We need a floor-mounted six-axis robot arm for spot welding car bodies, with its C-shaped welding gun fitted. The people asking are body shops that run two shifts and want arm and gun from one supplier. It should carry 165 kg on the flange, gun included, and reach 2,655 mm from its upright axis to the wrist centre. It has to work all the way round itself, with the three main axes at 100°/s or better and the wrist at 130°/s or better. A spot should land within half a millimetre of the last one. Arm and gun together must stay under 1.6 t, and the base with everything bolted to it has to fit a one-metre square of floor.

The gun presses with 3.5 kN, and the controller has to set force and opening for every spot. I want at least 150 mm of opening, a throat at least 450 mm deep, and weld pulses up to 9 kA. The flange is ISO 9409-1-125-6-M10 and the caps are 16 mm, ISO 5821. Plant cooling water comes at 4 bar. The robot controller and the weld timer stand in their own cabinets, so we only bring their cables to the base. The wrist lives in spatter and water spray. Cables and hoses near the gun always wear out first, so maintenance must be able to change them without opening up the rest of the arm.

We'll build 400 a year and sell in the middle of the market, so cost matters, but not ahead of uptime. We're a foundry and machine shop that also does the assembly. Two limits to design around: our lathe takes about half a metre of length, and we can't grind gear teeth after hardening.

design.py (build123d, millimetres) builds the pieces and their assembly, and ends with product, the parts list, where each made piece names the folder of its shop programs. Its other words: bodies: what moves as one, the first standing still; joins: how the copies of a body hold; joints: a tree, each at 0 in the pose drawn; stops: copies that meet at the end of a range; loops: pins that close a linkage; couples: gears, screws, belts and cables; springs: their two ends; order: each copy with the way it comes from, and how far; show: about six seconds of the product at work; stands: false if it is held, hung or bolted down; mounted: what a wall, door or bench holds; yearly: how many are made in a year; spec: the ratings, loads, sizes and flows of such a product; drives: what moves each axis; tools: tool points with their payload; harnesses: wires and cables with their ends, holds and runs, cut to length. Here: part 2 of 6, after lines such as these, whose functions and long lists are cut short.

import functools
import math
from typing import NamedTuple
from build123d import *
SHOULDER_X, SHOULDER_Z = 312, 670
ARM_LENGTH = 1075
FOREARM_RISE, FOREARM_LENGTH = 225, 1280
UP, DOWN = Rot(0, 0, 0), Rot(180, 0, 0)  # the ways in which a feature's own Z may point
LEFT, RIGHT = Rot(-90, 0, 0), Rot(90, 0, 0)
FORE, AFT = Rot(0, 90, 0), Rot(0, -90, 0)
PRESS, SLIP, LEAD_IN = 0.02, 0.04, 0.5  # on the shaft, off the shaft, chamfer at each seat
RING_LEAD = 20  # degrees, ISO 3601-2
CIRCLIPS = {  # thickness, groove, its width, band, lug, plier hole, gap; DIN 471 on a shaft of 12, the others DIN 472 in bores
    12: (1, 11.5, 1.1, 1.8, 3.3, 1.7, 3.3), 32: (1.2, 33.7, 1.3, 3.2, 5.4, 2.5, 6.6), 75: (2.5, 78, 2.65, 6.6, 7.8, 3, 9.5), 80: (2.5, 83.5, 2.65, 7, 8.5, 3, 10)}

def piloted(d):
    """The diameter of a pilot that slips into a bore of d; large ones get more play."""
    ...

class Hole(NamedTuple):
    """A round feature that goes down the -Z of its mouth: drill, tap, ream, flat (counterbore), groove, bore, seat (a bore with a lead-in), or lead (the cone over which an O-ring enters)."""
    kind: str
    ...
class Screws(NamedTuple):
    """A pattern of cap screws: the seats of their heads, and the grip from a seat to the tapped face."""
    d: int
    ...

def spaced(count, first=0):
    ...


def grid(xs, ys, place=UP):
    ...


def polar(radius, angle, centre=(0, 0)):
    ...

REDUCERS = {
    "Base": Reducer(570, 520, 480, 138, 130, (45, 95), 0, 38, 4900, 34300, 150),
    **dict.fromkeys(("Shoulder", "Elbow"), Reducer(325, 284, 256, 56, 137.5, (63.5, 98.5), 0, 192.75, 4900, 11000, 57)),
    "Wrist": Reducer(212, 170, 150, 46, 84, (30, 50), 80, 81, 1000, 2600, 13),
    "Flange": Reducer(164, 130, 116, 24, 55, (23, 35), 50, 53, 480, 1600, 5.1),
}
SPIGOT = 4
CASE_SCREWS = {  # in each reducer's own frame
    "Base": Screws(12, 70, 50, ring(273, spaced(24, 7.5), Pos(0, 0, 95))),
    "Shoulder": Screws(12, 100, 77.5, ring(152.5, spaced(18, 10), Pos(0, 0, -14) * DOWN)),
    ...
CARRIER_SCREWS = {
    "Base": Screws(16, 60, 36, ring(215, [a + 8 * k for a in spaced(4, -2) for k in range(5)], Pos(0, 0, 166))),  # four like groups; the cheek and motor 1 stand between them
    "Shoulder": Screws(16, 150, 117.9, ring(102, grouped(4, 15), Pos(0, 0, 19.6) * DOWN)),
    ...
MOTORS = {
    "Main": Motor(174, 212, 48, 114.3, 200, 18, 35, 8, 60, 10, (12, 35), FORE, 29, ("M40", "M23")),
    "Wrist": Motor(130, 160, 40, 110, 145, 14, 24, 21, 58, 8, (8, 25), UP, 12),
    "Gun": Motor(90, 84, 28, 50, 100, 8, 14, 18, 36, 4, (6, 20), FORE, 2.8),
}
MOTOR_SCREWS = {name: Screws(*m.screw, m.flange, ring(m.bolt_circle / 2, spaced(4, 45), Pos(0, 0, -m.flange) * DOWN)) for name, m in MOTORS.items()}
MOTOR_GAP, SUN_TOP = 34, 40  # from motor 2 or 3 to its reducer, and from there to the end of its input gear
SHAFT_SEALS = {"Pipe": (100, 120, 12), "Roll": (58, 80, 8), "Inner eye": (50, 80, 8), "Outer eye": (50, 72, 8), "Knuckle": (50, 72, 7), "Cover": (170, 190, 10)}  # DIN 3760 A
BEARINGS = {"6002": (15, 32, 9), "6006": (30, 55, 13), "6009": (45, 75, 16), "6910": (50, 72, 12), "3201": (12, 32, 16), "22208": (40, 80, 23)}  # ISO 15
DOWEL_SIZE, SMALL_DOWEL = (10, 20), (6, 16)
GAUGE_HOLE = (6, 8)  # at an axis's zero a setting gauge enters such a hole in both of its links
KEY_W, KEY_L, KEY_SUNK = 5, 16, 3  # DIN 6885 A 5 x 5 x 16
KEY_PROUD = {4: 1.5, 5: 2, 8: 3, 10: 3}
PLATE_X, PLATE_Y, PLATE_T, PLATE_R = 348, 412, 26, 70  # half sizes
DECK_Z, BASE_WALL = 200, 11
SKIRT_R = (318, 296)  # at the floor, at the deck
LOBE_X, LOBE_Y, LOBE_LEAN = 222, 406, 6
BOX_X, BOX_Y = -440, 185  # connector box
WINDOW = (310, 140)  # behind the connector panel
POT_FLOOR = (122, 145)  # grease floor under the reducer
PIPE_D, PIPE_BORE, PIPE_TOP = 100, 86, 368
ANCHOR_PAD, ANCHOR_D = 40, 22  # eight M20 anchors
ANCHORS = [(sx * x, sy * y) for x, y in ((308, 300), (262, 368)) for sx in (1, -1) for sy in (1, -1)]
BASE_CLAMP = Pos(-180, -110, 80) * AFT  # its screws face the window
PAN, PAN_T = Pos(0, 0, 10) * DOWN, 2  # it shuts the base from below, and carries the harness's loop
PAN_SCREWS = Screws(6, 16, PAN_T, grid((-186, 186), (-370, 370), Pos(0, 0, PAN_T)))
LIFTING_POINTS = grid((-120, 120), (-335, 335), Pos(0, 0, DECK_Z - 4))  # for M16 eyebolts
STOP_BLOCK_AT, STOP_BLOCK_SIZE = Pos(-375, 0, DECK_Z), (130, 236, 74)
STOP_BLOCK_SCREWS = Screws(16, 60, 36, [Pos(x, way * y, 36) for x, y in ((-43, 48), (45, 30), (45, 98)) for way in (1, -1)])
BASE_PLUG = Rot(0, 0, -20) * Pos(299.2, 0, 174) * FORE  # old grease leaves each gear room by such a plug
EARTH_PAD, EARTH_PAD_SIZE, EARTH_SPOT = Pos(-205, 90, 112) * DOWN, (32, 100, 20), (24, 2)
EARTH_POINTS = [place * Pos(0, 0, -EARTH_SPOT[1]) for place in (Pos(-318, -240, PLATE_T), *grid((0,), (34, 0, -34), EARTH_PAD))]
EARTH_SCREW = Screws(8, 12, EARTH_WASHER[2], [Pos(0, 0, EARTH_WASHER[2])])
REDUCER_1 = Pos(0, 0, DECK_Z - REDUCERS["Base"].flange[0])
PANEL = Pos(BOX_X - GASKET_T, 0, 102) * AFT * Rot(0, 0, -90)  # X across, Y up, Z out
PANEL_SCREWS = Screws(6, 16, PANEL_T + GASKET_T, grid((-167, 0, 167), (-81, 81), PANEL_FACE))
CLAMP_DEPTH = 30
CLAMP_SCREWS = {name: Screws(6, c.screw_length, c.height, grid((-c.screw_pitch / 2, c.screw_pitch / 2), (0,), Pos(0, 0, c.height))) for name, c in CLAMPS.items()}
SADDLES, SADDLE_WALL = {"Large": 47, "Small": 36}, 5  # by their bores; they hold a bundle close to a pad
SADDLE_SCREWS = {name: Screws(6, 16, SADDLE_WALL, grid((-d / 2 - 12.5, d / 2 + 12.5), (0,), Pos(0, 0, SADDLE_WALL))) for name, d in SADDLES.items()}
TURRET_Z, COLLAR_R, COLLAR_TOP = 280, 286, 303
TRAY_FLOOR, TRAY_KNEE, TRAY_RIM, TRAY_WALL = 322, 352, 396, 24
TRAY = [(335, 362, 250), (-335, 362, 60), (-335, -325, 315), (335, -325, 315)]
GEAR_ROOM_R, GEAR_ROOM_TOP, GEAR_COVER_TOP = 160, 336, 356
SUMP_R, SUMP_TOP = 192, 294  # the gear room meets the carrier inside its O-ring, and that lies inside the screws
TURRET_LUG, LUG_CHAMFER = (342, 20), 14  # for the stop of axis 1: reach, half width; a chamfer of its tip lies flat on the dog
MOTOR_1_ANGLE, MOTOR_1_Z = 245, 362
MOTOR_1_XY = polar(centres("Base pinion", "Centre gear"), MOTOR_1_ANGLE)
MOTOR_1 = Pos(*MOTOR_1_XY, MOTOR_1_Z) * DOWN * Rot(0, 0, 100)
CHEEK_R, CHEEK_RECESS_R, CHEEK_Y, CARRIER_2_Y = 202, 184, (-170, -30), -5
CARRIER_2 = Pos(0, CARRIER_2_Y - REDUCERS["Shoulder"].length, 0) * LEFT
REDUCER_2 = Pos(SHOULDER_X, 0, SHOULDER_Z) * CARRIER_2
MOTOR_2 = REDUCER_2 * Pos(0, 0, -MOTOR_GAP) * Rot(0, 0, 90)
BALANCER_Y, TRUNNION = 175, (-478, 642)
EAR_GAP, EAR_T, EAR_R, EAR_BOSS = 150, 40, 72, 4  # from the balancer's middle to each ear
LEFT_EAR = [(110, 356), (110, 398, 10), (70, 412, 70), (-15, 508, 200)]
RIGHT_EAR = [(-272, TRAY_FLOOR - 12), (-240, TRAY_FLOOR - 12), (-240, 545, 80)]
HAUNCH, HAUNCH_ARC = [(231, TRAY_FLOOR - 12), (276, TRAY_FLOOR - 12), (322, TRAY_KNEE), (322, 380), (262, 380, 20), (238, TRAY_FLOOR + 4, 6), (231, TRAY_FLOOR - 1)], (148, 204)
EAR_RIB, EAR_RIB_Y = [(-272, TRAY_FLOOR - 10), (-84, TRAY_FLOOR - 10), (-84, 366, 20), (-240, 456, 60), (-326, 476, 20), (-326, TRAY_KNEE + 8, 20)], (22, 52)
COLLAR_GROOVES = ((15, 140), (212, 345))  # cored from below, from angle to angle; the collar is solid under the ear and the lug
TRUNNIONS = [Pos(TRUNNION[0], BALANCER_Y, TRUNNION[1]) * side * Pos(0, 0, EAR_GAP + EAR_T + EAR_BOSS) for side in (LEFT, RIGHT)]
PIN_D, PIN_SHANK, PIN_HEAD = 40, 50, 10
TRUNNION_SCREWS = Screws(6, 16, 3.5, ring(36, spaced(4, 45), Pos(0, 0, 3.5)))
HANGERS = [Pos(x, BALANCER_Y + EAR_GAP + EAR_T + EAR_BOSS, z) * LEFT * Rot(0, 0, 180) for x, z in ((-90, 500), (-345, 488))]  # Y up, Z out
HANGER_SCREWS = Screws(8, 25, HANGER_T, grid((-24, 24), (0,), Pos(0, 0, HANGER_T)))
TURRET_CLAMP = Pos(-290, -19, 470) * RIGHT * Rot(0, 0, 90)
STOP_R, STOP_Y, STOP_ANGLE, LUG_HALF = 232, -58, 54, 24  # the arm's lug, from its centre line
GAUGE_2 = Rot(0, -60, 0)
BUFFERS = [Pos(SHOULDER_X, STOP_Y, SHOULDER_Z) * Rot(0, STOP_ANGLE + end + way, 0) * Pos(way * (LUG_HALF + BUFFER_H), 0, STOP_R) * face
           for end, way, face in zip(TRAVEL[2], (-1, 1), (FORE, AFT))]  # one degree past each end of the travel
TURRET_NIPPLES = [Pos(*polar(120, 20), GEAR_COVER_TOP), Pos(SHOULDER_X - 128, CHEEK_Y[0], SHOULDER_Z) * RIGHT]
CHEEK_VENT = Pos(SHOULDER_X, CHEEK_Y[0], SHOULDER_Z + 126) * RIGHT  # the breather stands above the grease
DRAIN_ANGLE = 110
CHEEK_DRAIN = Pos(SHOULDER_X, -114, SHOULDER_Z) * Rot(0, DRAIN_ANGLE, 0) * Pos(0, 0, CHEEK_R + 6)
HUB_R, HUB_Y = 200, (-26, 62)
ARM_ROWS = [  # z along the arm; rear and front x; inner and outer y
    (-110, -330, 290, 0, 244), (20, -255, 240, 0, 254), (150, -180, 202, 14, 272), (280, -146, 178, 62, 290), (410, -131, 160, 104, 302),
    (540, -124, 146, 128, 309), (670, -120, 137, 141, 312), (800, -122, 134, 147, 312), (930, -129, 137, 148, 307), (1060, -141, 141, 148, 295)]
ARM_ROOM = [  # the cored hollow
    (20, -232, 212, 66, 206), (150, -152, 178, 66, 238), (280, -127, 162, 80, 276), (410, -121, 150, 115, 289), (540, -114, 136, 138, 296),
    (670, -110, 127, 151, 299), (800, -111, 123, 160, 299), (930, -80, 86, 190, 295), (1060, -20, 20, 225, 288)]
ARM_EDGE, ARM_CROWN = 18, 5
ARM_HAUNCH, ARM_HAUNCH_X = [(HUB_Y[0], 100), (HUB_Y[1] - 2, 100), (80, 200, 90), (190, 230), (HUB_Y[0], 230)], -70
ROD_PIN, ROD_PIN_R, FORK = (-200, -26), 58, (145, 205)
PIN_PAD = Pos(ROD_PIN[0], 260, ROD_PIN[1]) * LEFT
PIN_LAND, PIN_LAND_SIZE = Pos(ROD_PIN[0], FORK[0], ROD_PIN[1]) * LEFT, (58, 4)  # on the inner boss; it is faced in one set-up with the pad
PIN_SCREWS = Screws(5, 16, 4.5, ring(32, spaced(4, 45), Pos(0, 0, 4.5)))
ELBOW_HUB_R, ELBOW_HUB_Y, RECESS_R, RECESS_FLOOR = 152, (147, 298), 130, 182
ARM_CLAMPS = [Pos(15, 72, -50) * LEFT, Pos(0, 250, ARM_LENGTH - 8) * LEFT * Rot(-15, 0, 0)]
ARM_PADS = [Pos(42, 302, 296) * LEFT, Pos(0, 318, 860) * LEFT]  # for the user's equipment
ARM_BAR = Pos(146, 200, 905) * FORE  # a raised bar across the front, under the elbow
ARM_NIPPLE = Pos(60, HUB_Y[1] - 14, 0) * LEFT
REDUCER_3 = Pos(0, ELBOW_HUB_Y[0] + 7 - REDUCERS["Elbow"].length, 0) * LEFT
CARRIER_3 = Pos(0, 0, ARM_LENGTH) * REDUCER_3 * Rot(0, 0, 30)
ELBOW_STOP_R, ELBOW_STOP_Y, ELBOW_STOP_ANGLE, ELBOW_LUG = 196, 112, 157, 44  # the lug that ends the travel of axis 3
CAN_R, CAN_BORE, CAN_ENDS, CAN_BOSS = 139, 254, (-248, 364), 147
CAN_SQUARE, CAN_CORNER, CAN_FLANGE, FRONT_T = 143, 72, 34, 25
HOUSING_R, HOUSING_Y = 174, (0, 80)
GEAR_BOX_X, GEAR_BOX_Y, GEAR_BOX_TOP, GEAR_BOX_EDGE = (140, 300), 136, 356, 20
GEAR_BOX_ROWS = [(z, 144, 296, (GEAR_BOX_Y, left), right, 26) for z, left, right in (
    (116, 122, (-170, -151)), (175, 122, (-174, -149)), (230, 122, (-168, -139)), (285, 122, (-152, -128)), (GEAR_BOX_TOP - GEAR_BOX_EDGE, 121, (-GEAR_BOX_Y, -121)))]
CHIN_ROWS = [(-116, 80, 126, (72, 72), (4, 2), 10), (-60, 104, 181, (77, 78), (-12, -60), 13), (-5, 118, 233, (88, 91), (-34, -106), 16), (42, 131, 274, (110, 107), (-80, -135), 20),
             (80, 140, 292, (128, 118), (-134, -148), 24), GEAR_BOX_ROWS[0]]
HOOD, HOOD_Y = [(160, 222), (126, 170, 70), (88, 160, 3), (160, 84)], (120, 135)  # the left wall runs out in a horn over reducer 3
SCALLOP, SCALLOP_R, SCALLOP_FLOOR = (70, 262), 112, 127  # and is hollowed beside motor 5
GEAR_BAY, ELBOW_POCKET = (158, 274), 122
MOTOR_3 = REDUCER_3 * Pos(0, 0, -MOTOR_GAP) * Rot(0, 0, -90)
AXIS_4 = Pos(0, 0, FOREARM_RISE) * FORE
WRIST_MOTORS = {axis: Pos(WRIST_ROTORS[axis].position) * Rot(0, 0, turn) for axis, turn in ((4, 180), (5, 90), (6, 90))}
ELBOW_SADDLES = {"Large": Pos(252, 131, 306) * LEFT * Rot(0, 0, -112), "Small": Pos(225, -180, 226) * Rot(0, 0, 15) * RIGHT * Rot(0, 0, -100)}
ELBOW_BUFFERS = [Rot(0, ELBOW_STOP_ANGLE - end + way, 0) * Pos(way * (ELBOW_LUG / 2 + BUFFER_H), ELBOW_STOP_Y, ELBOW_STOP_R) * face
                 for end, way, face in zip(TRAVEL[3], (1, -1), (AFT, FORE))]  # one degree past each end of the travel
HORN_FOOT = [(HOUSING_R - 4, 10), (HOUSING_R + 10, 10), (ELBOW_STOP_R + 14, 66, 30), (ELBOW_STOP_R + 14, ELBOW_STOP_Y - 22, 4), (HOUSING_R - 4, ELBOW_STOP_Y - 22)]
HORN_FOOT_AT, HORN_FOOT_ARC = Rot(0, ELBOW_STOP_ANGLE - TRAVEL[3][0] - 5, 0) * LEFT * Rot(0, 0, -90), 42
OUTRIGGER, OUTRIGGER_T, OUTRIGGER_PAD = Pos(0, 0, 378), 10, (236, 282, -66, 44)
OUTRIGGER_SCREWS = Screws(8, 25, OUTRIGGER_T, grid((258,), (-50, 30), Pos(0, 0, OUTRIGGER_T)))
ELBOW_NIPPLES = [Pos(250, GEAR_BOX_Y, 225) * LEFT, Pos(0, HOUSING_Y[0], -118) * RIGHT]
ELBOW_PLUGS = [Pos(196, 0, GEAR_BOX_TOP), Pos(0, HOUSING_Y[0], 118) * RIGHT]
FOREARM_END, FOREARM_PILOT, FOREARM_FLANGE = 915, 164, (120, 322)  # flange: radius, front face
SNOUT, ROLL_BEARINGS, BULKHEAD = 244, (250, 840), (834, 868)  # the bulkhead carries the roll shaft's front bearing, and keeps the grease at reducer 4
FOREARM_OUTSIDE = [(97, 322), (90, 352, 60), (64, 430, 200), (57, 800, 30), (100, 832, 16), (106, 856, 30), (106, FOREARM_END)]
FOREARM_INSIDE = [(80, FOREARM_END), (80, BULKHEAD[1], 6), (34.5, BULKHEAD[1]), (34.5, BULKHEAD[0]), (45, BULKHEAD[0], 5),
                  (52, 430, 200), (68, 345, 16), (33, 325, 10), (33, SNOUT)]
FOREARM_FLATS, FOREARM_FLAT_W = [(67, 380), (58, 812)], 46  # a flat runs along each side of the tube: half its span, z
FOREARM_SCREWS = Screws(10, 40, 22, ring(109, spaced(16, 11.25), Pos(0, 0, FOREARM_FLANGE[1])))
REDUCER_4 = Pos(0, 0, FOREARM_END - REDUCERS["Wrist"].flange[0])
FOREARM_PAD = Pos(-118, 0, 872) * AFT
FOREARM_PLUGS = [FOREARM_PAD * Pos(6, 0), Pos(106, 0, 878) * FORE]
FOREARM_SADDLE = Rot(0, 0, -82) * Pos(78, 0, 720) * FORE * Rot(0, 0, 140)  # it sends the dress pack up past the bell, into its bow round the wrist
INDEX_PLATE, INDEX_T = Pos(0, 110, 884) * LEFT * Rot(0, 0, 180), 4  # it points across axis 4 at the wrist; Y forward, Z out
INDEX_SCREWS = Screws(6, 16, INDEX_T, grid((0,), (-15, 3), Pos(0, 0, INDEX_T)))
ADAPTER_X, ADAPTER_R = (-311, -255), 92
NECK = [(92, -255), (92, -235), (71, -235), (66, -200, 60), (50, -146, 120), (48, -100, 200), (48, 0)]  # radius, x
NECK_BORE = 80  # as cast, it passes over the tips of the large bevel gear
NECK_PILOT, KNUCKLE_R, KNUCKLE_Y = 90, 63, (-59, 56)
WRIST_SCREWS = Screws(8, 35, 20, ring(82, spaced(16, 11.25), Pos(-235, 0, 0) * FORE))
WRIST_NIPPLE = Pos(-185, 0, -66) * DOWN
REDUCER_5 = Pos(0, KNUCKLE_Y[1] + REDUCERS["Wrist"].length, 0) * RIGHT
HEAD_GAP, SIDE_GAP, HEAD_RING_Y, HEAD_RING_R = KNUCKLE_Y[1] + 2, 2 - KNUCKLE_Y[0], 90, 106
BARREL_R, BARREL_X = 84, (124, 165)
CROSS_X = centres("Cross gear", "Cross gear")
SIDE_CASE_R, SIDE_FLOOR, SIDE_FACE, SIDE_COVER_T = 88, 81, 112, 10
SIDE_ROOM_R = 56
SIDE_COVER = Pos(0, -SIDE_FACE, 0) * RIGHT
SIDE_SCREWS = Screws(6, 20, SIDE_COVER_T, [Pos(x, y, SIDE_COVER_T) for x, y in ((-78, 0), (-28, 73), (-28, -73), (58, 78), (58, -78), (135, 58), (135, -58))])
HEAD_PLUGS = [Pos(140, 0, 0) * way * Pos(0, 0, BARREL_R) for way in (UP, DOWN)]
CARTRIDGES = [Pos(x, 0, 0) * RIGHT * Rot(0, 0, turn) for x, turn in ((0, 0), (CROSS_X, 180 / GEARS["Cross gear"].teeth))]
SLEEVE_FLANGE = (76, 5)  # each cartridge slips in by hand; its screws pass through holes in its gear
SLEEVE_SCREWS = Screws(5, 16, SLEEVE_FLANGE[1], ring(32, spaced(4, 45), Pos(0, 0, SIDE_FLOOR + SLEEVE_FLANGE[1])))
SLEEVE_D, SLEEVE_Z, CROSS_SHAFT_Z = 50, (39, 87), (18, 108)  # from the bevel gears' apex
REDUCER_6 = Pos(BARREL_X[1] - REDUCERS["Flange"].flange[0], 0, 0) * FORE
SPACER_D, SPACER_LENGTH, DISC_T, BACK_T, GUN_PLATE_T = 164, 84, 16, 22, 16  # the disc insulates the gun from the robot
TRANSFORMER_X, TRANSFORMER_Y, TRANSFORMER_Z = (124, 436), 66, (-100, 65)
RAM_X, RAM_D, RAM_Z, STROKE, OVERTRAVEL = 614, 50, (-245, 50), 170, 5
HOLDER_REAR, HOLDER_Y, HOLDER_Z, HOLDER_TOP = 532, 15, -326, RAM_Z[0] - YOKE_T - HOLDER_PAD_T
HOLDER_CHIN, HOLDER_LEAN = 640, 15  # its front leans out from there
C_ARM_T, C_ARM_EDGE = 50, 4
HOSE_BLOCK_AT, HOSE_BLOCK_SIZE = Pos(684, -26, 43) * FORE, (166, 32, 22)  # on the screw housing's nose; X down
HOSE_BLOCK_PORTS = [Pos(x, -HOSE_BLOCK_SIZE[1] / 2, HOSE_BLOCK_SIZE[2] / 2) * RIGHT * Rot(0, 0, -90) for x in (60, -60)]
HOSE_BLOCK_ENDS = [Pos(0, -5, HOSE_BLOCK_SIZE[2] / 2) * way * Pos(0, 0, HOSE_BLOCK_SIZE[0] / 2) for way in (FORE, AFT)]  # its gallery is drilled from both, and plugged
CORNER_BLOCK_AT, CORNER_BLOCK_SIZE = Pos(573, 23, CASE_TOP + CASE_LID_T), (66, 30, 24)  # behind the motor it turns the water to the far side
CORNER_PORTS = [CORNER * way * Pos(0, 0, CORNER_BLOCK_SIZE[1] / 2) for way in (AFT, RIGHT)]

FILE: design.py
# beside the strap, the lower cap's water passes a sight glass in a block under the cradle
SIGHT, SIGHT_T, SIGHT_TOP, SIGHT_DROP, SIGHT_THREAD = Pos(302, 55, -160), 24, TRANSFORMER_Z[0] - GUN_PLATE_T, (274, 326, -205), (20, 1.5)  # drop: rear x, front x, lowest z
SIGHT_SCREWS = Screws(6, 35, 24, [Pos(x, SIGHT.position.Y, SIGHT_TOP - 24) * DOWN for x in (346, 386)])
SIGHT_GLASS = SIGHT * LEFT * Pos(0, 0, SIGHT_T / 2)
SIGHT_PORTS = [SIGHT * Pos(SIGHT_DROP[1] - SIGHT.position.X, 0, 0) * FORE, SIGHT * Pos(0, 0, SIGHT_DROP[2] - SIGHT.position.Z) * DOWN * Rot(0, 0, 180)]
MANIFOLD_SIZE = (120, 56, 30)
MANIFOLDS = [Pos(404, TRANSFORMER_Y, -20) * LEFT * Rot(0, 0, -90), Pos(404, -TRANSFORMER_Y, -20) * RIGHT * Rot(0, 0, 90)]  # supply and return
MAIN_THREAD, MAIN_HOSE_D, MAIN_BORE = (16, 1.5), 16, 9
MANIFOLD_SCREWS = Screws(6, 40, MANIFOLD_SIZE[2], [Pos(x, y, MANIFOLD_SIZE[2]) for x, y in ((-24, 14), (24, 14))])
MANIFOLD_PORTS = [Rot(0, 0, a) * Pos(MANIFOLD_SIZE[k % 2] / 2, 0, MANIFOLD_SIZE[2] / 2) * FORE for k, a in enumerate(spaced(4))]
FEED_Z, RETURN_Z = -272, -294
HOLDER_PORTS = [*(Pos(RAM_X, -HOLDER_Y, z) * RIGHT * Rot(0, 0, 105) for z in (FEED_Z, RETURN_Z)), Pos(HOLDER_CHIN, 0, HOLDER_Z) * Rot(0, HOLDER_LEAN, 0) * Pos(0, 0, 25) * FORE]  # feed, return, drain
C_ARM_PORT = Pos(215, C_ARM_T / 2, -345) * LEFT * Rot(0, 0, 235)
ELBOW_PORTS = [Pos(x, -C_ARM_T / 2, z) * RIGHT * Rot(0, 0, turn) for x, z, turn in ((418, -724, 180), (446, -735, 192), (215, -345, 190))]  # feed, return, way through
HOSE_CLIPS = [Pos(x, -C_ARM_T / 2, z) * RIGHT * Rot(0, 0, turn) for x, z, turn in ((250, -738, 94), (42, -570, 0), (286, -354, -72))]
HOSE_D, HOSE_RISE, HOSE_PITCH, ELBOW_REACH = 10, 14, 20, 24
HOSE_CLIP_SCREW = Screws(6, 35, 24, [Pos(0, 0, 24)])
# Three branches lie side by side between the manifolds: 4 l/min for the upper cap, by way of corner block and hose block, 4 for the lower cap, and 6 through their feet for the transformer.
WATER_PORTS = [MANIFOLDS[0] * MANIFOLD_PORTS[3], *(CORNER_BLOCK_AT * place for place in CORNER_PORTS), HOSE_BLOCK_AT * HOSE_BLOCK_PORTS[0],
               MANIFOLDS[0] * MANIFOLD_PORTS[2], SIGHT_PORTS[0], MANIFOLDS[1] * MANIFOLD_PORTS[2]]
HOSE_ELBOWS = [*ELBOW_PORTS, C_ARM_PORT, HOSE_BLOCK_AT * HOSE_BLOCK_PORTS[1], MANIFOLDS[1] * MANIFOLD_PORTS[0] * Rot(0, 0, 105)]
MAIN_PORTS = [block * MANIFOLD_PORTS[1] for block in MANIFOLDS]
PLUGGED_PORTS = [*(HOSE_BLOCK_AT * place for place in HOSE_BLOCK_ENDS), HOLDER_PORTS[2], MANIFOLDS[0] * MANIFOLD_PORTS[0], MANIFOLDS[1] * MANIFOLD_PORTS[3]]


# ================================================================ sketches and features
def corners(points):
    """A closed outline through (x, y) or (x, y, radius): for each corner its start, middle and end, and its radius (+ where it turns left)."""
    out = []
    for k, p in enumerate(points):
        here, radius = Vector(*p[:2]), p[2] if len(p) > 2 else 0
        back, on = ((Vector(*points[j % len(points)][:2]) - here).normalized() for j in (k - 1, k + 1))
        half = math.radians(back.get_angle(on)) / 2
        run = radius / math.tan(half)
        middle = here + (back + on).normalized() * (radius / math.sin(half) - radius) if radius else here
        out.append((here + back * run, middle, here + on * run, math.copysign(radius, on.cross(back).Z)))
    return out


def outline(points, plane=Plane.XY):
    """The face inside such an outline, on a plane."""
    area = sum(p[0] * q[1] - p[1] * q[0] for p, q in zip(points, [*points[1:], points[0]]))
    turns, edges = corners(points if area > 0 else points[::-1]), []
    for (start, middle, end, radius), following in zip(turns, turns[1:] + turns[:1]):
        if radius:
            edges.append(Edge.make_three_point_arc(start, middle, end))
        if (following[0] - end).length > 1e-6:
            edges.append(Edge.make_line(end, following[0]))
    return plane * Face(Wire(edges))


def oblong(x0, x1, y0, y1, radius=0):
    return [(x0, y0, radius), (x1, y0, radius), (x1, y1, radius), (x0, y1, radius)]


def centred(length, width, radius=0):
    return oblong(-length / 2, length / 2, -width / 2, width / 2, radius)


def around(centre, radius, before, after):
    """Corners that lead an outline from one point, counter-clockwise round a circle, to the next."""
    def touch(p, way):
        return math.degrees(math.atan2(p[1] - centre[1], p[0] - centre[0]) + way * math.acos(radius / math.dist(p[:2], centre)))
    first = touch(before, 1)
    sweep = (touch(after, -1) - first) % 360
    count = 1 if sweep < 150 else 2
    return [(*polar(radius / math.cos(math.radians(sweep / count / 2)), first + sweep * (k + 0.5) / count, centre), radius) for k in range(count)]


def level(z):
    return Plane.XY.offset(z)


def side(y):
    """The plane at y whose sketches read (x, z); it looks toward -Y."""
    return Plane.XZ.offset(-y)


def across(x):
    """The plane at x whose sketches read (y, z)."""
    return Plane.YZ.offset(x)


def slab(points, plane, amount, edge=0):
    """An outline extruded, with the edges of both faces rounded."""
    with BuildPart() as part:
        extrude(outline(points, plane), amount)
        if edge:
            ends = part.faces().sort_by(Axis(plane.origin, plane.z_dir))
            fillet(ends[0].edges() + ends[-1].edges(), edge)
    return part.part


def boss(place, d, depth):
    """A round body whose face lies at place, and which reaches depth behind it."""
    return Solid.make_cylinder(d / 2, depth, Plane(place).offset(-depth))


def pad(place, length, width, depth, radius=8):
    return slab(centred(length, width, radius), Plane(place), -depth)


def saddle_pad(size, place, depth):
    return pad(place, SADDLES[size] + 44, CLAMP_DEPTH + 2, depth, 14)


def spun(profile, place=UP, arc=360):
    """The body of a (radius, z) outline about Z."""
    return place * Solid.revolve(outline(profile, Plane.XZ), arc, Axis.Z)


def steps(start, *lands, inside=False, lead=LEAD_IN):
    """One side of a turned section from z = start, through (diameter, up to z) lands, with a chamfer on each edge that stands out."""
    way, points = -1 if inside else 1, []
    for k, (d, end) in enumerate(lands):
        r = d / 2
        drops = [min(lead, way * (r - lands[j][0] / 2)) if 0 <= j < len(lands) else lead for j in (k - 1, k + 1)]
        first, last = (drop if drop > 0.2 and d else 0 for drop in drops)
        points += [(r - way * first, start), (r, start + first)][not first:] + [(r, end - last), (r - way * last, end)][not last:]
        start = end
    return points


class Turned(NamedTuple):
    """A round piece: its outside and its bore as (radius, z) points with z rising."""
    outside: list
    bore: list = []

    @property
    def section(self):
        bore = self.bore or [(0, self.outside[0][1]), (0, self.outside[-1][1])]
        return outline(self.outside + bore[::-1], Plane.XZ)


def bore(start, *lands):
    return steps(start, *lands, inside=True)


def cutter(hole):
    r, depth = hole.d / 2, hole.depth
    if hole.kind == "tap" and not hole.through:
        return spun([(0, 0), (r, 0), (r, -depth), (hole.core / 2, -depth), (hole.core / 2, -hole.drilled), (0, -hole.drilled)], hole.mouth)
    if hole.kind == "seat":
        return spun([(0, 0), (r + LEAD_IN, 0), (r, -LEAD_IN), (r, -depth), (0, -depth)], hole.mouth)
    if hole.kind == "lead":
        return spun([(0, 0), (r + depth * math.tan(math.radians(RING_LEAD)), 0), (r, -depth), (0, -depth)], hole.mouth)
    if hole.pointed:
        return spun([(0, 0), (r, 0), (r, -depth), (0, -depth - r / math.tan(math.radians(59)))], hole.mouth)
    return boss(hole.mouth, hole.d, depth)


def drill(holes):
    """Cuts these holes into the part that is being built."""
    for kind in dict.fromkeys(hole.kind for hole in holes):
        add([cutter(hole) for hole in holes if hole.kind == kind], mode=Mode.SUBTRACT)


def key_way(bore_d, key):
    return oblong(0, bore_d / 2 + KEY_PROUD[key] + 0.3, -key / 2, key / 2)


def key_on(shaft_d, z):
    """Where a key lies in a shaft along Z: on the floor of its slot, on the +X side."""
    return Pos(shaft_d / 2 - KEY_SUNK, 0, z) * FORE


def shaft_key(shaft_d, key, z0, z1):
    """The key that a bought shaft comes with."""
    return slab(centred(z1 - z0, key, key / 2), Plane(Pos(0, 0, (z0 + z1) / 2) * FORE), shaft_d / 2 + KEY_PROUD[key])


def ports(places, depth):
    """Spot-faced M10 x 1 ports for grease nipples."""
    return [hole for place in places for hole in (Hole("flat", place, 18, 1), Hole("tap", place * Pos(0, 0, -1), 10, 8, fine=1), Hole("drill", place, 7, depth + 1, True))]


def plug_ports(places, depth, through=True):
    """M10 x 1 ports for flush plugs."""
    return [hole for place in places for hole in (Hole("tap", place, 10, 9, fine=1), Hole("drill", place, 7, depth, through, pointed=not through))]


def pin_holes(places, size, way=UP):
    """Reamed holes for the dowels that stand in a joint: below it, or, turned DOWN, above it."""
    return [Hole("ream", place * way, size[0], size[1] / 2 + 2) for place in places]


def pin_pair(places):
    """The holes that go over two small dowels. The second is a tenth wider, for the scatter of their distance."""
    close, wide = pin_holes(places, SMALL_DOWEL, DOWN)
    return [close, wide._replace(kind="drill", d=wide.d + 0.1)]


def gauge_hole(place):
    return Hole("ream", place * Pos(0, 0, LEAD_IN), *GAUGE_HOLE)


def circlip_groove(place, d):
    """The groove for the circlip that holds a bearing which stands on that place."""
    return Hole("groove", place, *CIRCLIPS[d][1:3])


# ================================================================ castings
BASE_HOLES = [
    Hole("seat", Pos(0, 0, DECK_Z), REDUCERS["Base"].pilot_d, 16),
    Hole("seat", Pos(0, 0, POT_FLOOR[1]), PIPE_D - 2, POT_FLOOR[1] - POT_FLOOR[0], True),
    *CASE_SCREWS["Base"].on(REDUCER_1).tapped(),
    *[hole for x, y in ANCHORS for hole in (Hole("drill", Pos(x, y, ANCHOR_PAD), ANCHOR_D, ANCHOR_PAD, True), Hole("flat", Pos(x, y, ANCHOR_PAD), 40, 1))],
    *PANEL_SCREWS.on(PANEL).tapped(), *PAN_SCREWS.on(PAN).tapped(),
    *CLAMP_SCREWS["Trunk"].on(BASE_CLAMP).tapped(), *STOP_BLOCK_SCREWS.on(STOP_BLOCK_AT).tapped(through=28),
    *[Hole("tap", place, 16, 29, True) for place in LIFTING_POINTS], gauge_hole(Pos(298.5, 0, 178) * FORE),
    *plug_ports([BASE_PLUG], 38),
    *[hole for place in EARTH_POINTS for hole in (Hole("flat", place * Pos(0, 0, EARTH_SPOT[1]), *EARTH_SPOT), *EARTH_SCREW.on(place).tapped())],
]


def base_body(wall=0):
    """The flared body of the base; with a wall, the hollow inside it."""
    top = DECK_Z - 4 - 2.6 * wall
    with BuildPart() as body:
        revolve(outline([(0, 0), (SKIRT_R[0] - wall, 0), (SKIRT_R[1] - wall, top), (0, top)], Plane.XZ))
        extrude(outline(centred(2 * (LOBE_X - wall), 2 * (LOBE_Y - wall), 70 - wall)), top, taper=LOBE_LEAN)
        fillet([edge for edge in body.edges(Select.NEW) if edge.bounding_box().size.Z > 1], 40)
        fillet(body.faces().sort_by(Axis.Z)[-1].edges(), 10)
    return body.part


@functools.cache
def base_casting():
    pot_r = REDUCERS["Base"].pilot_d / 2
    with BuildPart() as hollow:
        add(base_body(BASE_WALL))
        add(slab(centred(*WINDOW, 15), Plane(PANEL), -220))
        revolve(outline([(0, POT_FLOOR[0]), (90, POT_FLOOR[0]), (110, POT_FLOOR[0] + 7), (pot_r + 22, POT_FLOOR[0] + 7, 15), (pot_r + 26, DECK_Z), (0, DECK_Z)], Plane.XZ), mode=Mode.SUBTRACT)
    with BuildPart() as base:
        extrude(outline(centred(2 * PLATE_X, 2 * PLATE_Y, PLATE_R)), PLATE_T, taper=2)
        fillet(base.faces().sort_by(Axis.Z)[-1].edges(), 5)
        add(base_body())
        add(slab([(-BOX_Y - 4, 0), (BOX_Y + 4, 0), (BOX_Y, DECK_Z - 6, 12), (-BOX_Y, DECK_Z - 6, 12)], across(BOX_X), 260))
        add(spun([(0, 150), (288, 150), (286, DECK_Z), (0, DECK_Z)]))
        add([spun([(0, 5), (33, 5), (30, ANCHOR_PAD), (0, ANCHOR_PAD)], Pos(x, y, 0)) for x, y in ANCHORS])
        add(hollow.part, mode=Mode.SUBTRACT)
        add([pad(BASE_CLAMP * Pos(6, 0), 104, 36, 22), slab(STOP_BLOCK.edge, Plane(STOP_BLOCK_AT), -10), pad(EARTH_PAD, *EARTH_PAD_SIZE),
             *(boss(hole.mouth, 30, 22) for hole in PAN_SCREWS.on(PAN).tapped())])
        revolve(outline([(0, 100), (PIPE_D / 2 - 4, 100), (PIPE_D / 2 - 4, POT_FLOOR[1]), (70, POT_FLOOR[1]), (74, POT_FLOOR[1] - 3), (pot_r + 3, POT_FLOOR[1] - 3, 8),
                         (pot_r + 3, DECK_Z - 16), (pot_r - 3, DECK_Z - 16), (pot_r - 3, DECK_Z), (0, DECK_Z)], Plane.XZ), mode=Mode.SUBTRACT)
    return base.part


def make_base():
    with BuildPart() as base:
        add(base_casting())
        drill(BASE_HOLES)
    return base.part


SHOULDER = (SHOULDER_X, SHOULDER_Z)
TURRET_HOLES = [
    Hole("seat", Pos(0, 0, TURRET_Z) * DOWN, REDUCERS["Base"].carrier_d, 5),
    Hole("seat", Pos(0, 0, GEAR_COVER_TOP + 4), 120, 12),
    *CARRIER_SCREWS["Base"].on(REDUCER_1).clear(sunk=1),
    Hole("seat", MOTOR_1 * DOWN, MOTORS["Main"].pilot_d, MOTOR_1_Z - GEAR_ROOM_TOP, True),
    *MOTOR_SCREWS["Main"].on(MOTOR_1).tapped(),
    Hole("seat", REDUCER_2 * Pos(0, 0, REDUCERS["Shoulder"].flange[0]), REDUCERS["Shoulder"].pilot_d, REDUCERS["Shoulder"].flange[0]),
    *CASE_SCREWS["Shoulder"].on(REDUCER_2).clear(sunk=13.5),
    Hole("seat", MOTOR_2 * DOWN, MOTORS["Main"].pilot_d, MOTOR_GAP - 4, True),
    *MOTOR_SCREWS["Main"].on(MOTOR_2).tapped(),
    *[Hole("seat", place, PIN_SHANK, EAR_T + EAR_BOSS, True) for place in TRUNNIONS],
    *[hole for place in TRUNNIONS for hole in TRUNNION_SCREWS.on(place).tapped()],
    *[hole for place in HANGERS for hole in HANGER_SCREWS.on(place).tapped()],
    *CLAMP_SCREWS["Trunk"].on(TURRET_CLAMP).tapped(),
    *ports([*TURRET_NIPPLES, CHEEK_VENT], 24),
    Hole("tap", CHEEK_DRAIN, 16, 14, fine=1.5), Hole("drill", CHEEK_DRAIN, 10, 60, True),
    gauge_hole(Pos(TURRET_LUG[0], 0, TURRET_Z + 36) * FORE), gauge_hole(Pos(SHOULDER_X, -100, SHOULDER_Z) * GAUGE_2 * Pos(0, 0, CHEEK_R)),
    *[Hole("tap", place, 8, 26) for place in BUFFERS],
]


@functools.cache
def turret_casting():
    def tray(wall, floor):
        rim = [(x - math.copysign(wall, x), y - math.copysign(wall, y), r - wall) for x, y, r in TRAY]
        foot = [(math.copysign(COLLAR_R - 12 - wall, x), math.copysign(COLLAR_R - 12 - wall, y), COLLAR_R - 16 - wall) for x, y, _ in TRAY]
        return [outline(foot, level(floor)), outline(rim, level(TRAY_KNEE + wall / 4)), outline(rim, level(TRAY_RIM))]

    heel, toe, ear_foot = (60, TRAY_FLOOR - 6), (310, 385, 60), (-320, TRAY_KNEE + 4)
    with BuildPart() as turret:
        loft(tray(0, COLLAR_TOP), ruled=True)
        loft(tray(TRAY_WALL, TRAY_FLOOR), ruled=True, mode=Mode.SUBTRACT)
        fillet(turret.faces().sort_by(Axis.Z)[-1].edges(), 8)
        revolve(outline([(0, TURRET_Z), (COLLAR_R, TURRET_Z), (COLLAR_R, COLLAR_TOP + 4, 6), (0, COLLAR_TOP + 4)], Plane.XZ))
        # cover over the centre gear, with the pad of motor 1
        revolve(outline([(0, COLLAR_TOP), (GEAR_ROOM_R + 22, COLLAR_TOP), (GEAR_ROOM_R + 18, GEAR_COVER_TOP, 14), (78, GEAR_COVER_TOP), (74, GEAR_COVER_TOP + 4), (0, GEAR_COVER_TOP + 4)], Plane.XZ))
        add(pad(MOTOR_1 * DOWN, 178, 178, MOTOR_1_Z - TRAY_FLOOR + 4, 24))
        # the cheek that carries axis 2
        add(slab([heel, (205, heel[1]), toe, *around(SHOULDER, CHEEK_R, toe, heel)], side(CHEEK_Y[1]), CHEEK_Y[1] - CHEEK_Y[0], 12))
        add(pad(MOTOR_2 * DOWN, 178, 178, 14, 24))
        # each buffer of axis 2 stands on a rib that runs out into the cheek's rim
        add([slab([(-18 * way, 0, 4), (46 * way, 0), (112 * way, -100), (92 * way, -104), (-18 * way, -30, 16)], Plane(place * RIGHT).offset(-20), 40, 3) for place, way in zip(BUFFERS, (1, -1))])
        reach, half = TURRET_LUG
        flank = [(COLLAR_R - 20, half), (reach - LUG_CHAMFER, half), (reach, half - LUG_CHAMFER)]
        with BuildPart():
            extrude(outline(flank + [(x, -y) for x, y in flank[::-1]], level(TURRET_Z)), TRAY_KNEE - TURRET_Z)
            extrude(outline([(COLLAR_R - 20, TURRET_Z), (reach, TURRET_Z), (reach, TRAY_KNEE), (reach - 16, TRAY_KNEE), (COLLAR_R - 20, COLLAR_TOP)], side(half)), 2 * half, mode=Mode.INTERSECT)
        # the balancer's ears
        add(slab([ear_foot, *LEFT_EAR, *around(TRUNNION, EAR_R, LEFT_EAR[-1], ear_foot)], side(BALANCER_Y + EAR_GAP + EAR_T), EAR_T, 8))
        add(slab([ear_foot, *RIGHT_EAR, *around(TRUNNION, EAR_R, RIGHT_EAR[-1], ear_foot)], side(BALANCER_Y - EAR_GAP), EAR_T, 8))
        add(spun(HAUNCH, Rot(0, 0, HAUNCH_ARC[0]), HAUNCH_ARC[1] - HAUNCH_ARC[0]))
        add(slab(EAR_RIB, side(EAR_RIB_Y[1]), EAR_RIB_Y[1] - EAR_RIB_Y[0], 6))
        add([boss(place, 104, 12) for place in TRUNNIONS] + [pad(place, 84, 30, 12) for place in HANGERS] + [pad(TURRET_CLAMP, 92, 36, 12), boss(CHEEK_DRAIN, 36, 14)])
        # cored rooms
        revolve(outline([(0, TURRET_Z), (SUMP_R, TURRET_Z), (SUMP_R, SUMP_TOP, 3), (GEAR_ROOM_R, SUMP_TOP), (GEAR_ROOM_R, GEAR_ROOM_TOP, 5), (0, GEAR_ROOM_TOP)], Plane.XZ), mode=Mode.SUBTRACT)
        add(spun([(0, SUMP_TOP - 1), (44, SUMP_TOP - 1), (46, GEAR_ROOM_TOP - 20, 10), (58, GEAR_ROOM_TOP - 8), (58, GEAR_ROOM_TOP), (0, GEAR_ROOM_TOP)], Pos(*MOTOR_1_XY)), mode=Mode.SUBTRACT)
        add(boss(Pos(0, 0, TURRET_Z) * DOWN, REDUCERS["Base"].carrier_d - 6, 5), mode=Mode.SUBTRACT)
        add([boss(seat * Pos(0, 0, 1) * DOWN, 32, MOTOR_1_Z - TRAY_FLOOR) for seat in CARRIER_SCREWS["Base"].on(REDUCER_1).seats[15:16]], mode=Mode.SUBTRACT)  # a screw's way past the pad
        add([boss(Pos(0, 0, MOTOR_1_Z), PIPE_D + 8, 40), boss(MOTOR_1 * DOWN, MOTORS["Main"].pilot_d - 6, 40)], mode=Mode.SUBTRACT)
        face = REDUCERS["Shoulder"].flange[0]
        add(spun([(0, -MOTOR_GAP), (54, -MOTOR_GAP), (54, -4), (139, -4, 4), (139, face), (CHEEK_RECESS_R, face), (CHEEK_RECESS_R, 120), (0, 120)], REDUCER_2), mode=Mode.SUBTRACT)
        add(pad(REDUCER_2 * Rot(0, 0, DRAIN_ANGLE - 90) * Pos(140, 0, 40), 22, 18, 42, 6), mode=Mode.SUBTRACT)  # the grease's way past the reducer to the drain
        add([spun(oblong(166, CHEEK_RECESS_R, 4, face + 10, 6), REDUCER_2 * Rot(0, 0, DRAIN_ANGLE - 75), 330),
             *(spun(oblong(248, 274, TURRET_Z - 10, TURRET_Z + 18, 6), Rot(0, 0, first), last - first) for first, last in COLLAR_GROOVES)], mode=Mode.SUBTRACT)  # they even the walls
        add([boss(place, PIN_SHANK - 6, EAR_T + EAR_BOSS) for place in TRUNNIONS], mode=Mode.SUBTRACT)
        extrude(outline([(105, 345, 12), (205, 345, 12), (305, 445, 8), (190, 500, 120), (122, 596, 8)], side(CHEEK_Y[1])), 110, mode=Mode.SUBTRACT)
    return turret.part


def make_turret():
    with BuildPart() as turret:
        add(turret_casting())
        drill(TURRET_HOLES)
    return turret.part

ARM_HOLES = [
    Hole("seat", Pos(0, CARRIER_2_Y - 7, 0) * RIGHT, REDUCERS["Shoulder"].carrier_d, 7),
    *CARRIER_SCREWS["Shoulder"].on(CARRIER_2).tapped(),
    Hole("seat", Pos(0, ELBOW_HUB_Y[0], ARM_LENGTH) * RIGHT, REDUCERS["Elbow"].carrier_d, 7),
    *CARRIER_SCREWS["Elbow"].on(CARRIER_3).clear(sunk=1),
    Hole("seat", PIN_PAD, PIN_SHANK, PIN_PAD.position.Y - FORK[1], True),
    Hole("bore", PIN_LAND, PIN_D, 24),
    *PIN_SCREWS.on(PIN_PAD).tapped(),
    *[hole for place in ARM_CLAMPS for hole in CLAMP_SCREWS["Large"].on(place).tapped()],
    *[Hole("tap", seat, 8, 10) for place in ARM_PADS for seat in grid((-30, 30), (0,), place)],
    *ports([ARM_NIPPLE], 20),
    gauge_hole(GAUGE_2 * Pos(0, -12, HUB_R)), gauge_hole(Pos(-ELBOW_HUB_R - 4, ELBOW_HUB_Y[0] + 12, ARM_LENGTH) * AFT),
]


def arm_section(z, x0, x1, y0, y1, edge, crown):
    return outline([(x0, y0, edge), (x1, y0, edge), (x1, y1 - crown, edge), ((x0 + x1) / 2, y1 + crown, (x1 - x0) ** 2 / (14 * crown)), (x0, y1 - crown, edge)], level(z))


@functools.cache
def arm_room():
    with BuildPart() as room:
        loft([outline(oblong(*row[1:], 12), level(row[0])) for row in ARM_ROOM])
    return room.part


@functools.cache
def arm_casting():
    front = (0, 2, 200)
    elbow = Pos(0, 0, ARM_LENGTH) * LEFT
    with BuildPart() as arm:
        loft([arm_section(*row, ARM_EDGE, ARM_CROWN) for row in ARM_ROWS])
        # the outer wall runs on as a tongue for the balancer's pin
        extrude(outline([(-400, 200), (-150, 235), (-186, 118, 150), *around(ROD_PIN, ROD_PIN_R + 6, (-186, 118), front), front, (100, 28, 200), (400, 34), (400, -200), (-400, -200)], side(330)), 340, mode=Mode.SUBTRACT)
        rod_way = slab([(400, -200), (400, 34), (170, 34), (-130, 225), (-400, 225), (-400, -200)], side(FORK[1]), 220)
        add(rod_way - slab(ARM_HAUNCH, across(ARM_HAUNCH_X), -300), mode=Mode.SUBTRACT)
        # shoulder hub, with the pin's inner boss and the stop lug
        add(spun([(0, HUB_Y[0]), (HUB_R, HUB_Y[0], 4), (HUB_R - 3, HUB_Y[1], 14), (150, HUB_Y[1], 20), (128, HUB_Y[1] - 14, 20), (0, HUB_Y[1] - 14)], LEFT))
        add(slab([(156, -40, 14), (*polar(HUB_R - 4, -30), 14), (238, 32, 14), (156, 150, 14)], side(HUB_Y[1] - 1), HUB_Y[1] + 2, 8))
        add(spun([(0, 0), (ROD_PIN_R, 0, 10), (ROD_PIN_R - 12, FORK[0] - PIN_LAND_SIZE[1] - 1), (PIN_LAND_SIZE[0] / 2 + 1, FORK[0] - PIN_LAND_SIZE[1]),
                  (PIN_LAND_SIZE[0] / 2, FORK[0]), (0, FORK[0])], Pos(ROD_PIN[0], 0, ROD_PIN[1]) * LEFT))
        add(slab([(40, 180), (40, 215, 10), (-10, STOP_R + 22, 20), (STOP_Y - 16, STOP_R + 22, 6), (STOP_Y - 16, CHEEK_R + 8, 6), (HUB_Y[0] + 2, CHEEK_R + 8), (HUB_Y[0] + 2, 180)],
                 Plane(Rot(0, STOP_ANGLE, 0) * across(-LUG_HALF).location), 2 * LUG_HALF, 4))
        # elbow hub and its recess
        add(spun([(0, ELBOW_HUB_Y[0]), (ELBOW_HUB_R + 4, ELBOW_HUB_Y[0]), (ELBOW_HUB_R - 4, ELBOW_HUB_Y[1], 10), (0, ELBOW_HUB_Y[1])], elbow))
        add([pad(place, 130, 40, 16, 19) for place in ARM_PADS] + [boss(PIN_PAD, 84, 20), pad(ARM_BAR, 24, 84, 20, 11)])
        add(pad(Pos(0, ELBOW_STOP_Y - 16, ARM_LENGTH) * Rot(0, ELBOW_STOP_ANGLE, 0) * Pos(0, 0, ELBOW_STOP_R) * RIGHT, ELBOW_LUG, ELBOW_LUG, 66, 6))
        add(arm_room(), mode=Mode.SUBTRACT)
        add(spun([(0, RECESS_FLOOR + 1), (RECESS_R - 2, RECESS_FLOOR + 1, 12), (RECESS_R + 2, 330), (0, 330)], elbow), mode=Mode.SUBTRACT)
        add(spun([(0, -30), (178, -30), (176, 36, 10), (154, 36, 10), (152, CARRIER_2_Y - 7), (125, CARRIER_2_Y - 7), (125, CARRIER_2_Y), (82, CARRIER_2_Y),
                  (78, 28, 10), (0, 28)], LEFT), mode=Mode.SUBTRACT)
        add(spun([(0, 130), (125, 130), (125, ELBOW_HUB_Y[0] + 7), (84, ELBOW_HUB_Y[0] + 7), (80, 168, 8), (0, 168)], elbow), mode=Mode.SUBTRACT)
        add([boss(PIN_PAD, PIN_SHANK - 6, 80), boss(PIN_PAD, PIN_D - 6, 248)], mode=Mode.SUBTRACT)
        add([pad(place, 92, 36, depth) for place, depth in zip(ARM_CLAMPS, (30, 76))])
    return arm.part


def make_lower_arm():
    with BuildPart() as arm:
        add(arm_casting())
        drill(ARM_HOLES)
    return arm.part


ELBOW_FIXTURE = [  # for the screws of the milling fixtures
    *[Hole("drill", Pos(GEAR_BOX_X[1], y, z) * FORE, 9, GEAR_BOX_X[1] - GEAR_BOX_X[0] - ELBOW_POCKET, True) for y, z in ((-20, 96), (94, 128))],
    *[Hole("drill", hole.mouth, hole.core, HOUSING_Y[1], True) for hole in CASE_SCREWS["Elbow"].on(REDUCER_3).tapped()[3:14:2]],
]
FIXTURE_WAY = Hole("drill", ELBOW_FIXTURE[0].mouth * Pos(0, 0, GEAR_BOX_X[0] - GEAR_BOX_X[1]) * DOWN, 9, 28, True)  # the first screw also passes the chin's rear wall
ELBOW_HOLES = [
    Hole("seat", Pos(0, HOUSING_Y[1], 0) * LEFT, REDUCERS["Elbow"].pilot_d, REDUCERS["Elbow"].flange[0]),
    *CASE_SCREWS["Elbow"].on(REDUCER_3).tapped(),
    Hole("seat", MOTOR_3 * DOWN, MOTORS["Main"].pilot_d, MOTOR_GAP - 4, True),
    *MOTOR_SCREWS["Main"].on(MOTOR_3).tapped(),
    *[Hole("seat", AXIS_4 * place * DOWN, MOTORS["Wrist"].pilot_d, 12) for place in WRIST_MOTORS.values()],
    # three of the wrist motors' threads run through into the gear bay, and their screws are set in sealant
    *[hole._replace(depth=GEAR_BAY[0] - GEAR_BOX_X[0], through=True) if math.hypot(hole.mouth.position.Y, hole.mouth.position.Z - FOREARM_RISE) < FOREARM_PILOT / 2 else hole
      for place in WRIST_MOTORS.values() for hole in MOTOR_SCREWS["Wrist"].on(AXIS_4 * place).tapped()],
    Hole("seat", AXIS_4 * Pos(0, 0, GEAR_BOX_X[1]), FOREARM_PILOT, GEAR_BOX_X[1] - GEAR_BAY[1], True),
    *FOREARM_SCREWS.on(AXIS_4).tapped(), *ELBOW_FIXTURE, FIXTURE_WAY,
    *[hole for size, place in ELBOW_SADDLES.items() for hole in SADDLE_SCREWS[size].on(place).tapped()], *OUTRIGGER_SCREWS.on(OUTRIGGER).tapped(),
    *ports(ELBOW_NIPPLES[:1], 56), *ports(ELBOW_NIPPLES[1:], 12), *plug_ports(ELBOW_PLUGS[:1], 46), *plug_ports(ELBOW_PLUGS[1:], 13),
    *[Hole("tap", place, 8, 26) for place in ELBOW_BUFFERS], gauge_hole(Pos(-HOUSING_R, 60, 0) * AFT),
]


def housing_section(z, rear, front, left, right, edge, over=0):
    """over is the angle by which the skin has rolled in toward the top."""
    run, rise = polar(GEAR_BOX_EDGE, over)
    inset = GEAR_BOX_EDGE - run
    return outline([(rear, right[0] + inset), (front - inset, right[1] + inset, edge - inset), (front - inset, left[1] - inset, edge - inset), (rear, left[0] - inset)], level(z + rise))


@functools.cache
def elbow_casting():
    rear, pocket_end = GEAR_BOX_X[0], GEAR_BOX_X[0] + ELBOW_POCKET
    chin, nape, roll_drive = (200, -24), (rear + 14, 180), AXIS_4 * WRIST_MOTORS[4]
    with BuildPart() as housing:
        # one skin swells from the hub on axis 3 to the gear box of the three wrist motors
        for rows in (CHIN_ROWS, GEAR_BOX_ROWS):
            loft([housing_section(*row) for row in rows])
        loft([housing_section(*GEAR_BOX_ROWS[-1], over) for over in range(0, 91, 30)])
        add(slab([chin, nape, *around((0, 0), HOUSING_R, nape, chin)], side(HOUSING_Y[1] + 12), HOUSING_Y[1] + 12, 12) & boss(Pos(0, HOUSING_Y[1] - 5, 0) * LEFT, 600, 100))
        add(slab(HOOD, side(HOOD_Y[1]), HOOD_Y[1] - HOOD_Y[0]))
        # its hollows: beside motor 5, and where the lower arm's lug swings past
        add(spun([(0, SCALLOP_FLOOR), (SCALLOP_R - 22, SCALLOP_FLOOR, 30), (SCALLOP_R + 22, 2 * GEAR_BOX_Y - SCALLOP_FLOOR), (0, 2 * GEAR_BOX_Y - SCALLOP_FLOOR)],
                 Pos(SCALLOP[0], 0, SCALLOP[1]) * LEFT), mode=Mode.SUBTRACT)
        add(spun(oblong(HOUSING_R - 20, ELBOW_STOP_R + 32, ELBOW_STOP_Y - 22, 160, 10), LEFT * Rot(0, 0, -24), 60), mode=Mode.SUBTRACT)
        # flanges and pads
        add([spun([(0, -40), (FOREARM_FLANGE[0] - 6, -40), (FOREARM_FLANGE[0], -14), (FOREARM_FLANGE[0], 0), (0, 0)], AXIS_4 * Pos(0, 0, GEAR_BOX_X[1])),
             spun([(0, 6), (64, 6), (64, 118, 20), (0, 118)], roll_drive), boss(Pos(0, HOUSING_Y[1], 0) * LEFT, 2 * HOUSING_R - 12, 10)])
        # the pad of motor 4 stands out of the skin at one corner, and is deeper than its threads
        add([pad(AXIS_4 * place * DOWN, 130, 130, 8 if axis > 4 else 24, 12) for axis, place in WRIST_MOTORS.items()])
        add([pad(MOTOR_3 * DOWN, 178, 178, 22, 24), *(saddle_pad(size, place, 44) for size, place in ELBOW_SADDLES.items()), slab(oblong(*OUTRIGGER_PAD, 16), Plane(OUTRIGGER), -36),
             spun([(0, -20), (24, -20), (15, 0, 3), (0, 0)], ELBOW_NIPPLES[0])])
        add(slab(oblong(60, rear + 8, -76, 76), side(HOUSING_Y[0] + 2), 16))  # the metal feeds the pad of motor 3 through this web
        # a horn on the hub and a pad under the gear box carry the buffers of axis 3
        add([slab([(20, 18, 8), (-44, 18), (-44, -104), (-28, -104), (20, -40, 30)], Plane(ELBOW_BUFFERS[0]), -46), pad(ELBOW_BUFFERS[1], 36, 36, 26)])
        add(spun(HORN_FOOT, HORN_FOOT_AT, HORN_FOOT_ARC))
        # cored rooms
        face = REDUCERS["Elbow"].flange[0]
        add(spun([(0, -MOTOR_GAP), (54, -MOTOR_GAP), (54, -4), (139, -4, 4), (139, face), (HOUSING_R - 6, face), (HOUSING_R - 6, face - 5), (HOUSING_R + 4, face - 5),
                  (HOUSING_R + 4, 140), (0, 140)], REDUCER_3), mode=Mode.SUBTRACT)
        add([boss(AXIS_4 * Pos(0, 0, GEAR_BAY[1]), FOREARM_PILOT + 8, GEAR_BAY[1] - GEAR_BAY[0]), boss(AXIS_4 * Pos(0, 0, GEAR_BOX_X[1]), FOREARM_PILOT - 6, 40)], mode=Mode.SUBTRACT)
        add([boss(AXIS_4 * place * DOWN, MOTORS["Wrist"].pilot_d - 6, 118 if axis > 4 else 20) for axis, place in WRIST_MOTORS.items()], mode=Mode.SUBTRACT)
        add(spun([(0, 12), (57, 12), (57, 108, 12), (0, 108)], roll_drive), mode=Mode.SUBTRACT)
        extrude(outline([(84, 112, 6), (116, 112, 8), (116, 208, 6), (96, 208, 6), (84, 172, 20)], across(rear)), ELBOW_POCKET, mode=Mode.SUBTRACT)
        extrude(outline([(172, -52, 6), (pocket_end + 4, 52, 10), (pocket_end + 2, 126, 10), (160, 126, 12), (166, 60, 60)], side(60)), 95, mode=Mode.SUBTRACT)
        extrude(outline([(166, -50, 8), (pocket_end, 56, 8), (pocket_end, 78, 8), (166, 78, 8), (152, 0, 30)], side(-2)), 160, mode=Mode.SUBTRACT)
        add(pad(Pos(178, GEAR_BOX_Y + 4, 165) * LEFT, 36, 22, 28, 10.5), mode=Mode.SUBTRACT)  # the print of the side pocket's core
    return housing.part


def make_elbow_housing():
    with BuildPart() as housing:
        add(elbow_casting())
        drill(ELBOW_HOLES)
    return housing.part


FOREARM_HOLES = [
    Hole("seat", Pos(0, 0, SNOUT) * DOWN, BEARINGS["6009"][1], ROLL_BEARINGS[0] + BEARINGS["6009"][2] - SNOUT),
    circlip_groove(Pos(0, 0, ROLL_BEARINGS[0]), BEARINGS["6009"][1]),
    *FOREARM_SCREWS.clear(),
    Hole("seat", Pos(0, 0, FOREARM_END), REDUCERS["Wrist"].pilot_d, 31),
    Hole("seat", Pos(0, 0, BULKHEAD[1]), *SHAFT_SEALS["Roll"][1:]),
    Hole("bore", Pos(0, 0, BULKHEAD[1] - SHAFT_SEALS["Roll"][2]), BEARINGS["6009"][1], BULKHEAD[1] - SHAFT_SEALS["Roll"][2] - BULKHEAD[0], True),
    *CASE_SCREWS["Forearm"].on(REDUCER_4).tapped(), *plug_ports(FOREARM_PLUGS, 39),
    *SADDLE_SCREWS["Small"].on(FOREARM_SADDLE).tapped(), *INDEX_SCREWS.on(INDEX_PLATE).tapped(), gauge_hole(FOREARM_PAD * Pos(28, 0)),
    *[Hole("tap", seat, 8, 10) for seat in grid((-12,), (-22, 22), FOREARM_PAD)],
]


@functools.cache
def forearm_casting():
    pilot_r, (flange_r, flange_front), rear = piloted(FOREARM_PILOT) / 2, FOREARM_FLANGE, GEAR_BOX_X[1]
    with BuildPart() as forearm:
        revolve(outline([(48, SNOUT), (50, rear - 10, 6), (pilot_r, rear - 8), (pilot_r, rear), (flange_r, rear), (flange_r, flange_front), *FOREARM_OUTSIDE, (0, FOREARM_END), (0, SNOUT)], Plane.XZ))
        add([pad(FOREARM_PAD, 80, 76, 34), saddle_pad("Small", FOREARM_SADDLE, 36), pad(INDEX_PLATE * Pos(0, 1), 42, 48, 14, 6)])
        add(slab(FOREARM_FLATS + [(-y, z) for y, z in FOREARM_FLATS[::-1]], across(-FOREARM_FLAT_W / 2), FOREARM_FLAT_W, 3))
        revolve(outline([(0, SNOUT), (0, FOREARM_END), *FOREARM_INSIDE], Plane.XZ), mode=Mode.SUBTRACT)
    return forearm.part


def make_forearm():
    with BuildPart() as forearm:
        add(forearm_casting())
        drill(FOREARM_HOLES)
    return forearm.part


WRIST_HOLES = [
    Hole("seat", Pos(ADAPTER_X[1], 0, 0) * AFT, NECK_PILOT, SPIGOT + 1),
    *WRIST_SCREWS.clear(),
    Hole("seat", Pos(0, KNUCKLE_Y[1], 0) * LEFT, REDUCERS["Wrist"].spigot_d, 34),
    *CARRIER_SCREWS["Wrist"].on(REDUCER_5).tapped(),
    Hole("seat", Pos(0, KNUCKLE_Y[0], 0) * RIGHT, BEARINGS["6910"][1], -KNUCKLE_Y[0] - SLEEVE_Z[0]),
    *ports([WRIST_NIPPLE], 28), gauge_hole(Pos(ADAPTER_X[1] + 10, 0, ADAPTER_R)), gauge_hole(Pos(0, -25, KNUCKLE_R)),
]


@functools.cache
def wrist_casting():
    with BuildPart() as wrist:
        add(spun([(0, ADAPTER_X[1]), *NECK, (0, 0)], FORE))
        add(boss(Pos(0, KNUCKLE_Y[1], 0) * LEFT, 2 * KNUCKLE_R, KNUCKLE_Y[1] - KNUCKLE_Y[0]))
        add(boss(WRIST_NIPPLE, 30, 20))
        add(spun([(0, -260), (NECK_BORE / 2, -260), (NECK_BORE / 2, 0), (0, 0)], FORE), mode=Mode.SUBTRACT)
        add(spun([(0, -60), (32, -60), (32, -35), (43, -35, 6), (43, 22), (38, 22), (38, 60), (0, 60)], LEFT), mode=Mode.SUBTRACT)
    return wrist.part


def make_wrist_body():
    with BuildPart() as wrist:
        add(wrist_casting())
        drill(WRIST_HOLES)
    return wrist.part


SIDE_CASE = [(BARREL_X[1] - 3, -SIDE_CASE_R, 70), (BARREL_X[1] - 3, SIDE_CASE_R, 70), (-SIDE_CASE_R, SIDE_CASE_R, SIDE_CASE_R), (-SIDE_CASE_R, -SIDE_CASE_R, SIDE_CASE_R)]
# these tapped holes are drilled right through, for the screws of the milling fixture
HEAD_FIXTURE = [Hole("drill", hole.mouth, hole.core, HEAD_RING_Y - HEAD_GAP, True) for hole in CASE_SCREWS["Wrist"].on(REDUCER_5).tapped()[4:13:2]]
HEAD_HOLES = [
    Hole("seat", Pos(0, HEAD_RING_Y, 0) * LEFT, REDUCERS["Wrist"].pilot_d, HEAD_RING_Y - HEAD_GAP, True),
    *CASE_SCREWS["Wrist"].on(REDUCER_5).tapped(), *HEAD_FIXTURE,
    *[Hole("flat", place * Pos(0, 0, SIDE_FLOOR + 2), SLEEVE_FLANGE[0] + 4, 2) for place in CARTRIDGES], *[hole for place in CARTRIDGES for hole in SLEEVE_SCREWS.on(place).tapped()],
    Hole("seat", CARTRIDGES[0] * Pos(0, 0, SIDE_FLOOR), SLEEVE_D, SIDE_FLOOR - SIDE_GAP, True),
    Hole("seat", CARTRIDGES[1] * Pos(0, 0, SIDE_FLOOR), SLEEVE_D, 56),
    *SIDE_SCREWS.on(SIDE_COVER).tapped(),
    Hole("seat", Pos(BARREL_X[1], 0, 0) * FORE, REDUCERS["Flange"].pilot_d, 24),
    *CASE_SCREWS["Flange"].on(REDUCER_6).tapped(), *plug_ports(HEAD_PLUGS, 28, through=False),
    gauge_hole(Pos(0, -SIDE_GAP - 10, SIDE_CASE_R)), gauge_hole(Pos(BARREL_X[1] - 9, 0, BARREL_R)),
]


@functools.cache
def head_casting():
    nose = [(BARREL_X[1] - 4, -52), (BARREL_X[1] - 4, 52)]
    with BuildPart() as head:
        add(spun([(0, BARREL_X[0]), (BARREL_R, BARREL_X[0], 12), (BARREL_R, BARREL_X[1]), (0, BARREL_X[1])], FORE))
        # the ring round reducer 5, drawn in toward the barrel
        with BuildPart():
            add(slab([*nose, *around((0, 0), HEAD_RING_R, nose[1], nose[0])], side(HEAD_RING_Y), 70))
            extrude(outline([(-110, HEAD_GAP), (93, HEAD_GAP, 16), (130, 20), (165, 20), (165, 64), (112, HEAD_RING_Y + 1), (-110, HEAD_RING_Y + 1)], level(-110)), 220, mode=Mode.INTERSECT)
        # the nose for the last bevel pair, and the gear case on the other side
        add(slab([(135, -72), (135, 72), *around((CROSS_X, 0), 32, (135, 72), (135, -72))], side(38), 38 + SIDE_GAP + 4))
        add(slab(SIDE_CASE, side(-SIDE_GAP), SIDE_FACE - SIDE_GAP))
        # cored rooms
        extrude(outline(oblong(20 - SIDE_CASE_R, CROSS_X + SIDE_ROOM_R, 22 - SIDE_CASE_R, SIDE_CASE_R - 22, SIDE_ROOM_R + 8), side(-SIDE_FLOOR - 2)), 40, mode=Mode.SUBTRACT)
        add([boss(Pos(0, 100, 0) * LEFT, REDUCERS["Wrist"].pilot_d - 5, 50), boss(CARTRIDGES[0] * Pos(0, 0, 90), SLEEVE_D - 5, 40)], mode=Mode.SUBTRACT)
        add(spun([(0, -28), (26, -28, 6), (26, 26), (22.5, 26), (22.5, 90), (0, 90)], CARTRIDGES[1]), mode=Mode.SUBTRACT)
        add(spun([(0, CROSS_X), (25.5, CROSS_X), (25.5, 139), (62, 139), (62, 170), (0, 170)], FORE), mode=Mode.SUBTRACT)
    return head.part


def make_wrist_head():
    with BuildPart() as head:
        add(head_casting())
        drill(HEAD_HOLES)
    return head.part


CAN_LIFT = Pos(-CAN_R - 34, 0, -135) * AFT  # the lifting boss
CAN_OUTLINE = centred(2 * CAN_SQUARE, 2 * CAN_SQUARE, CAN_CORNER)
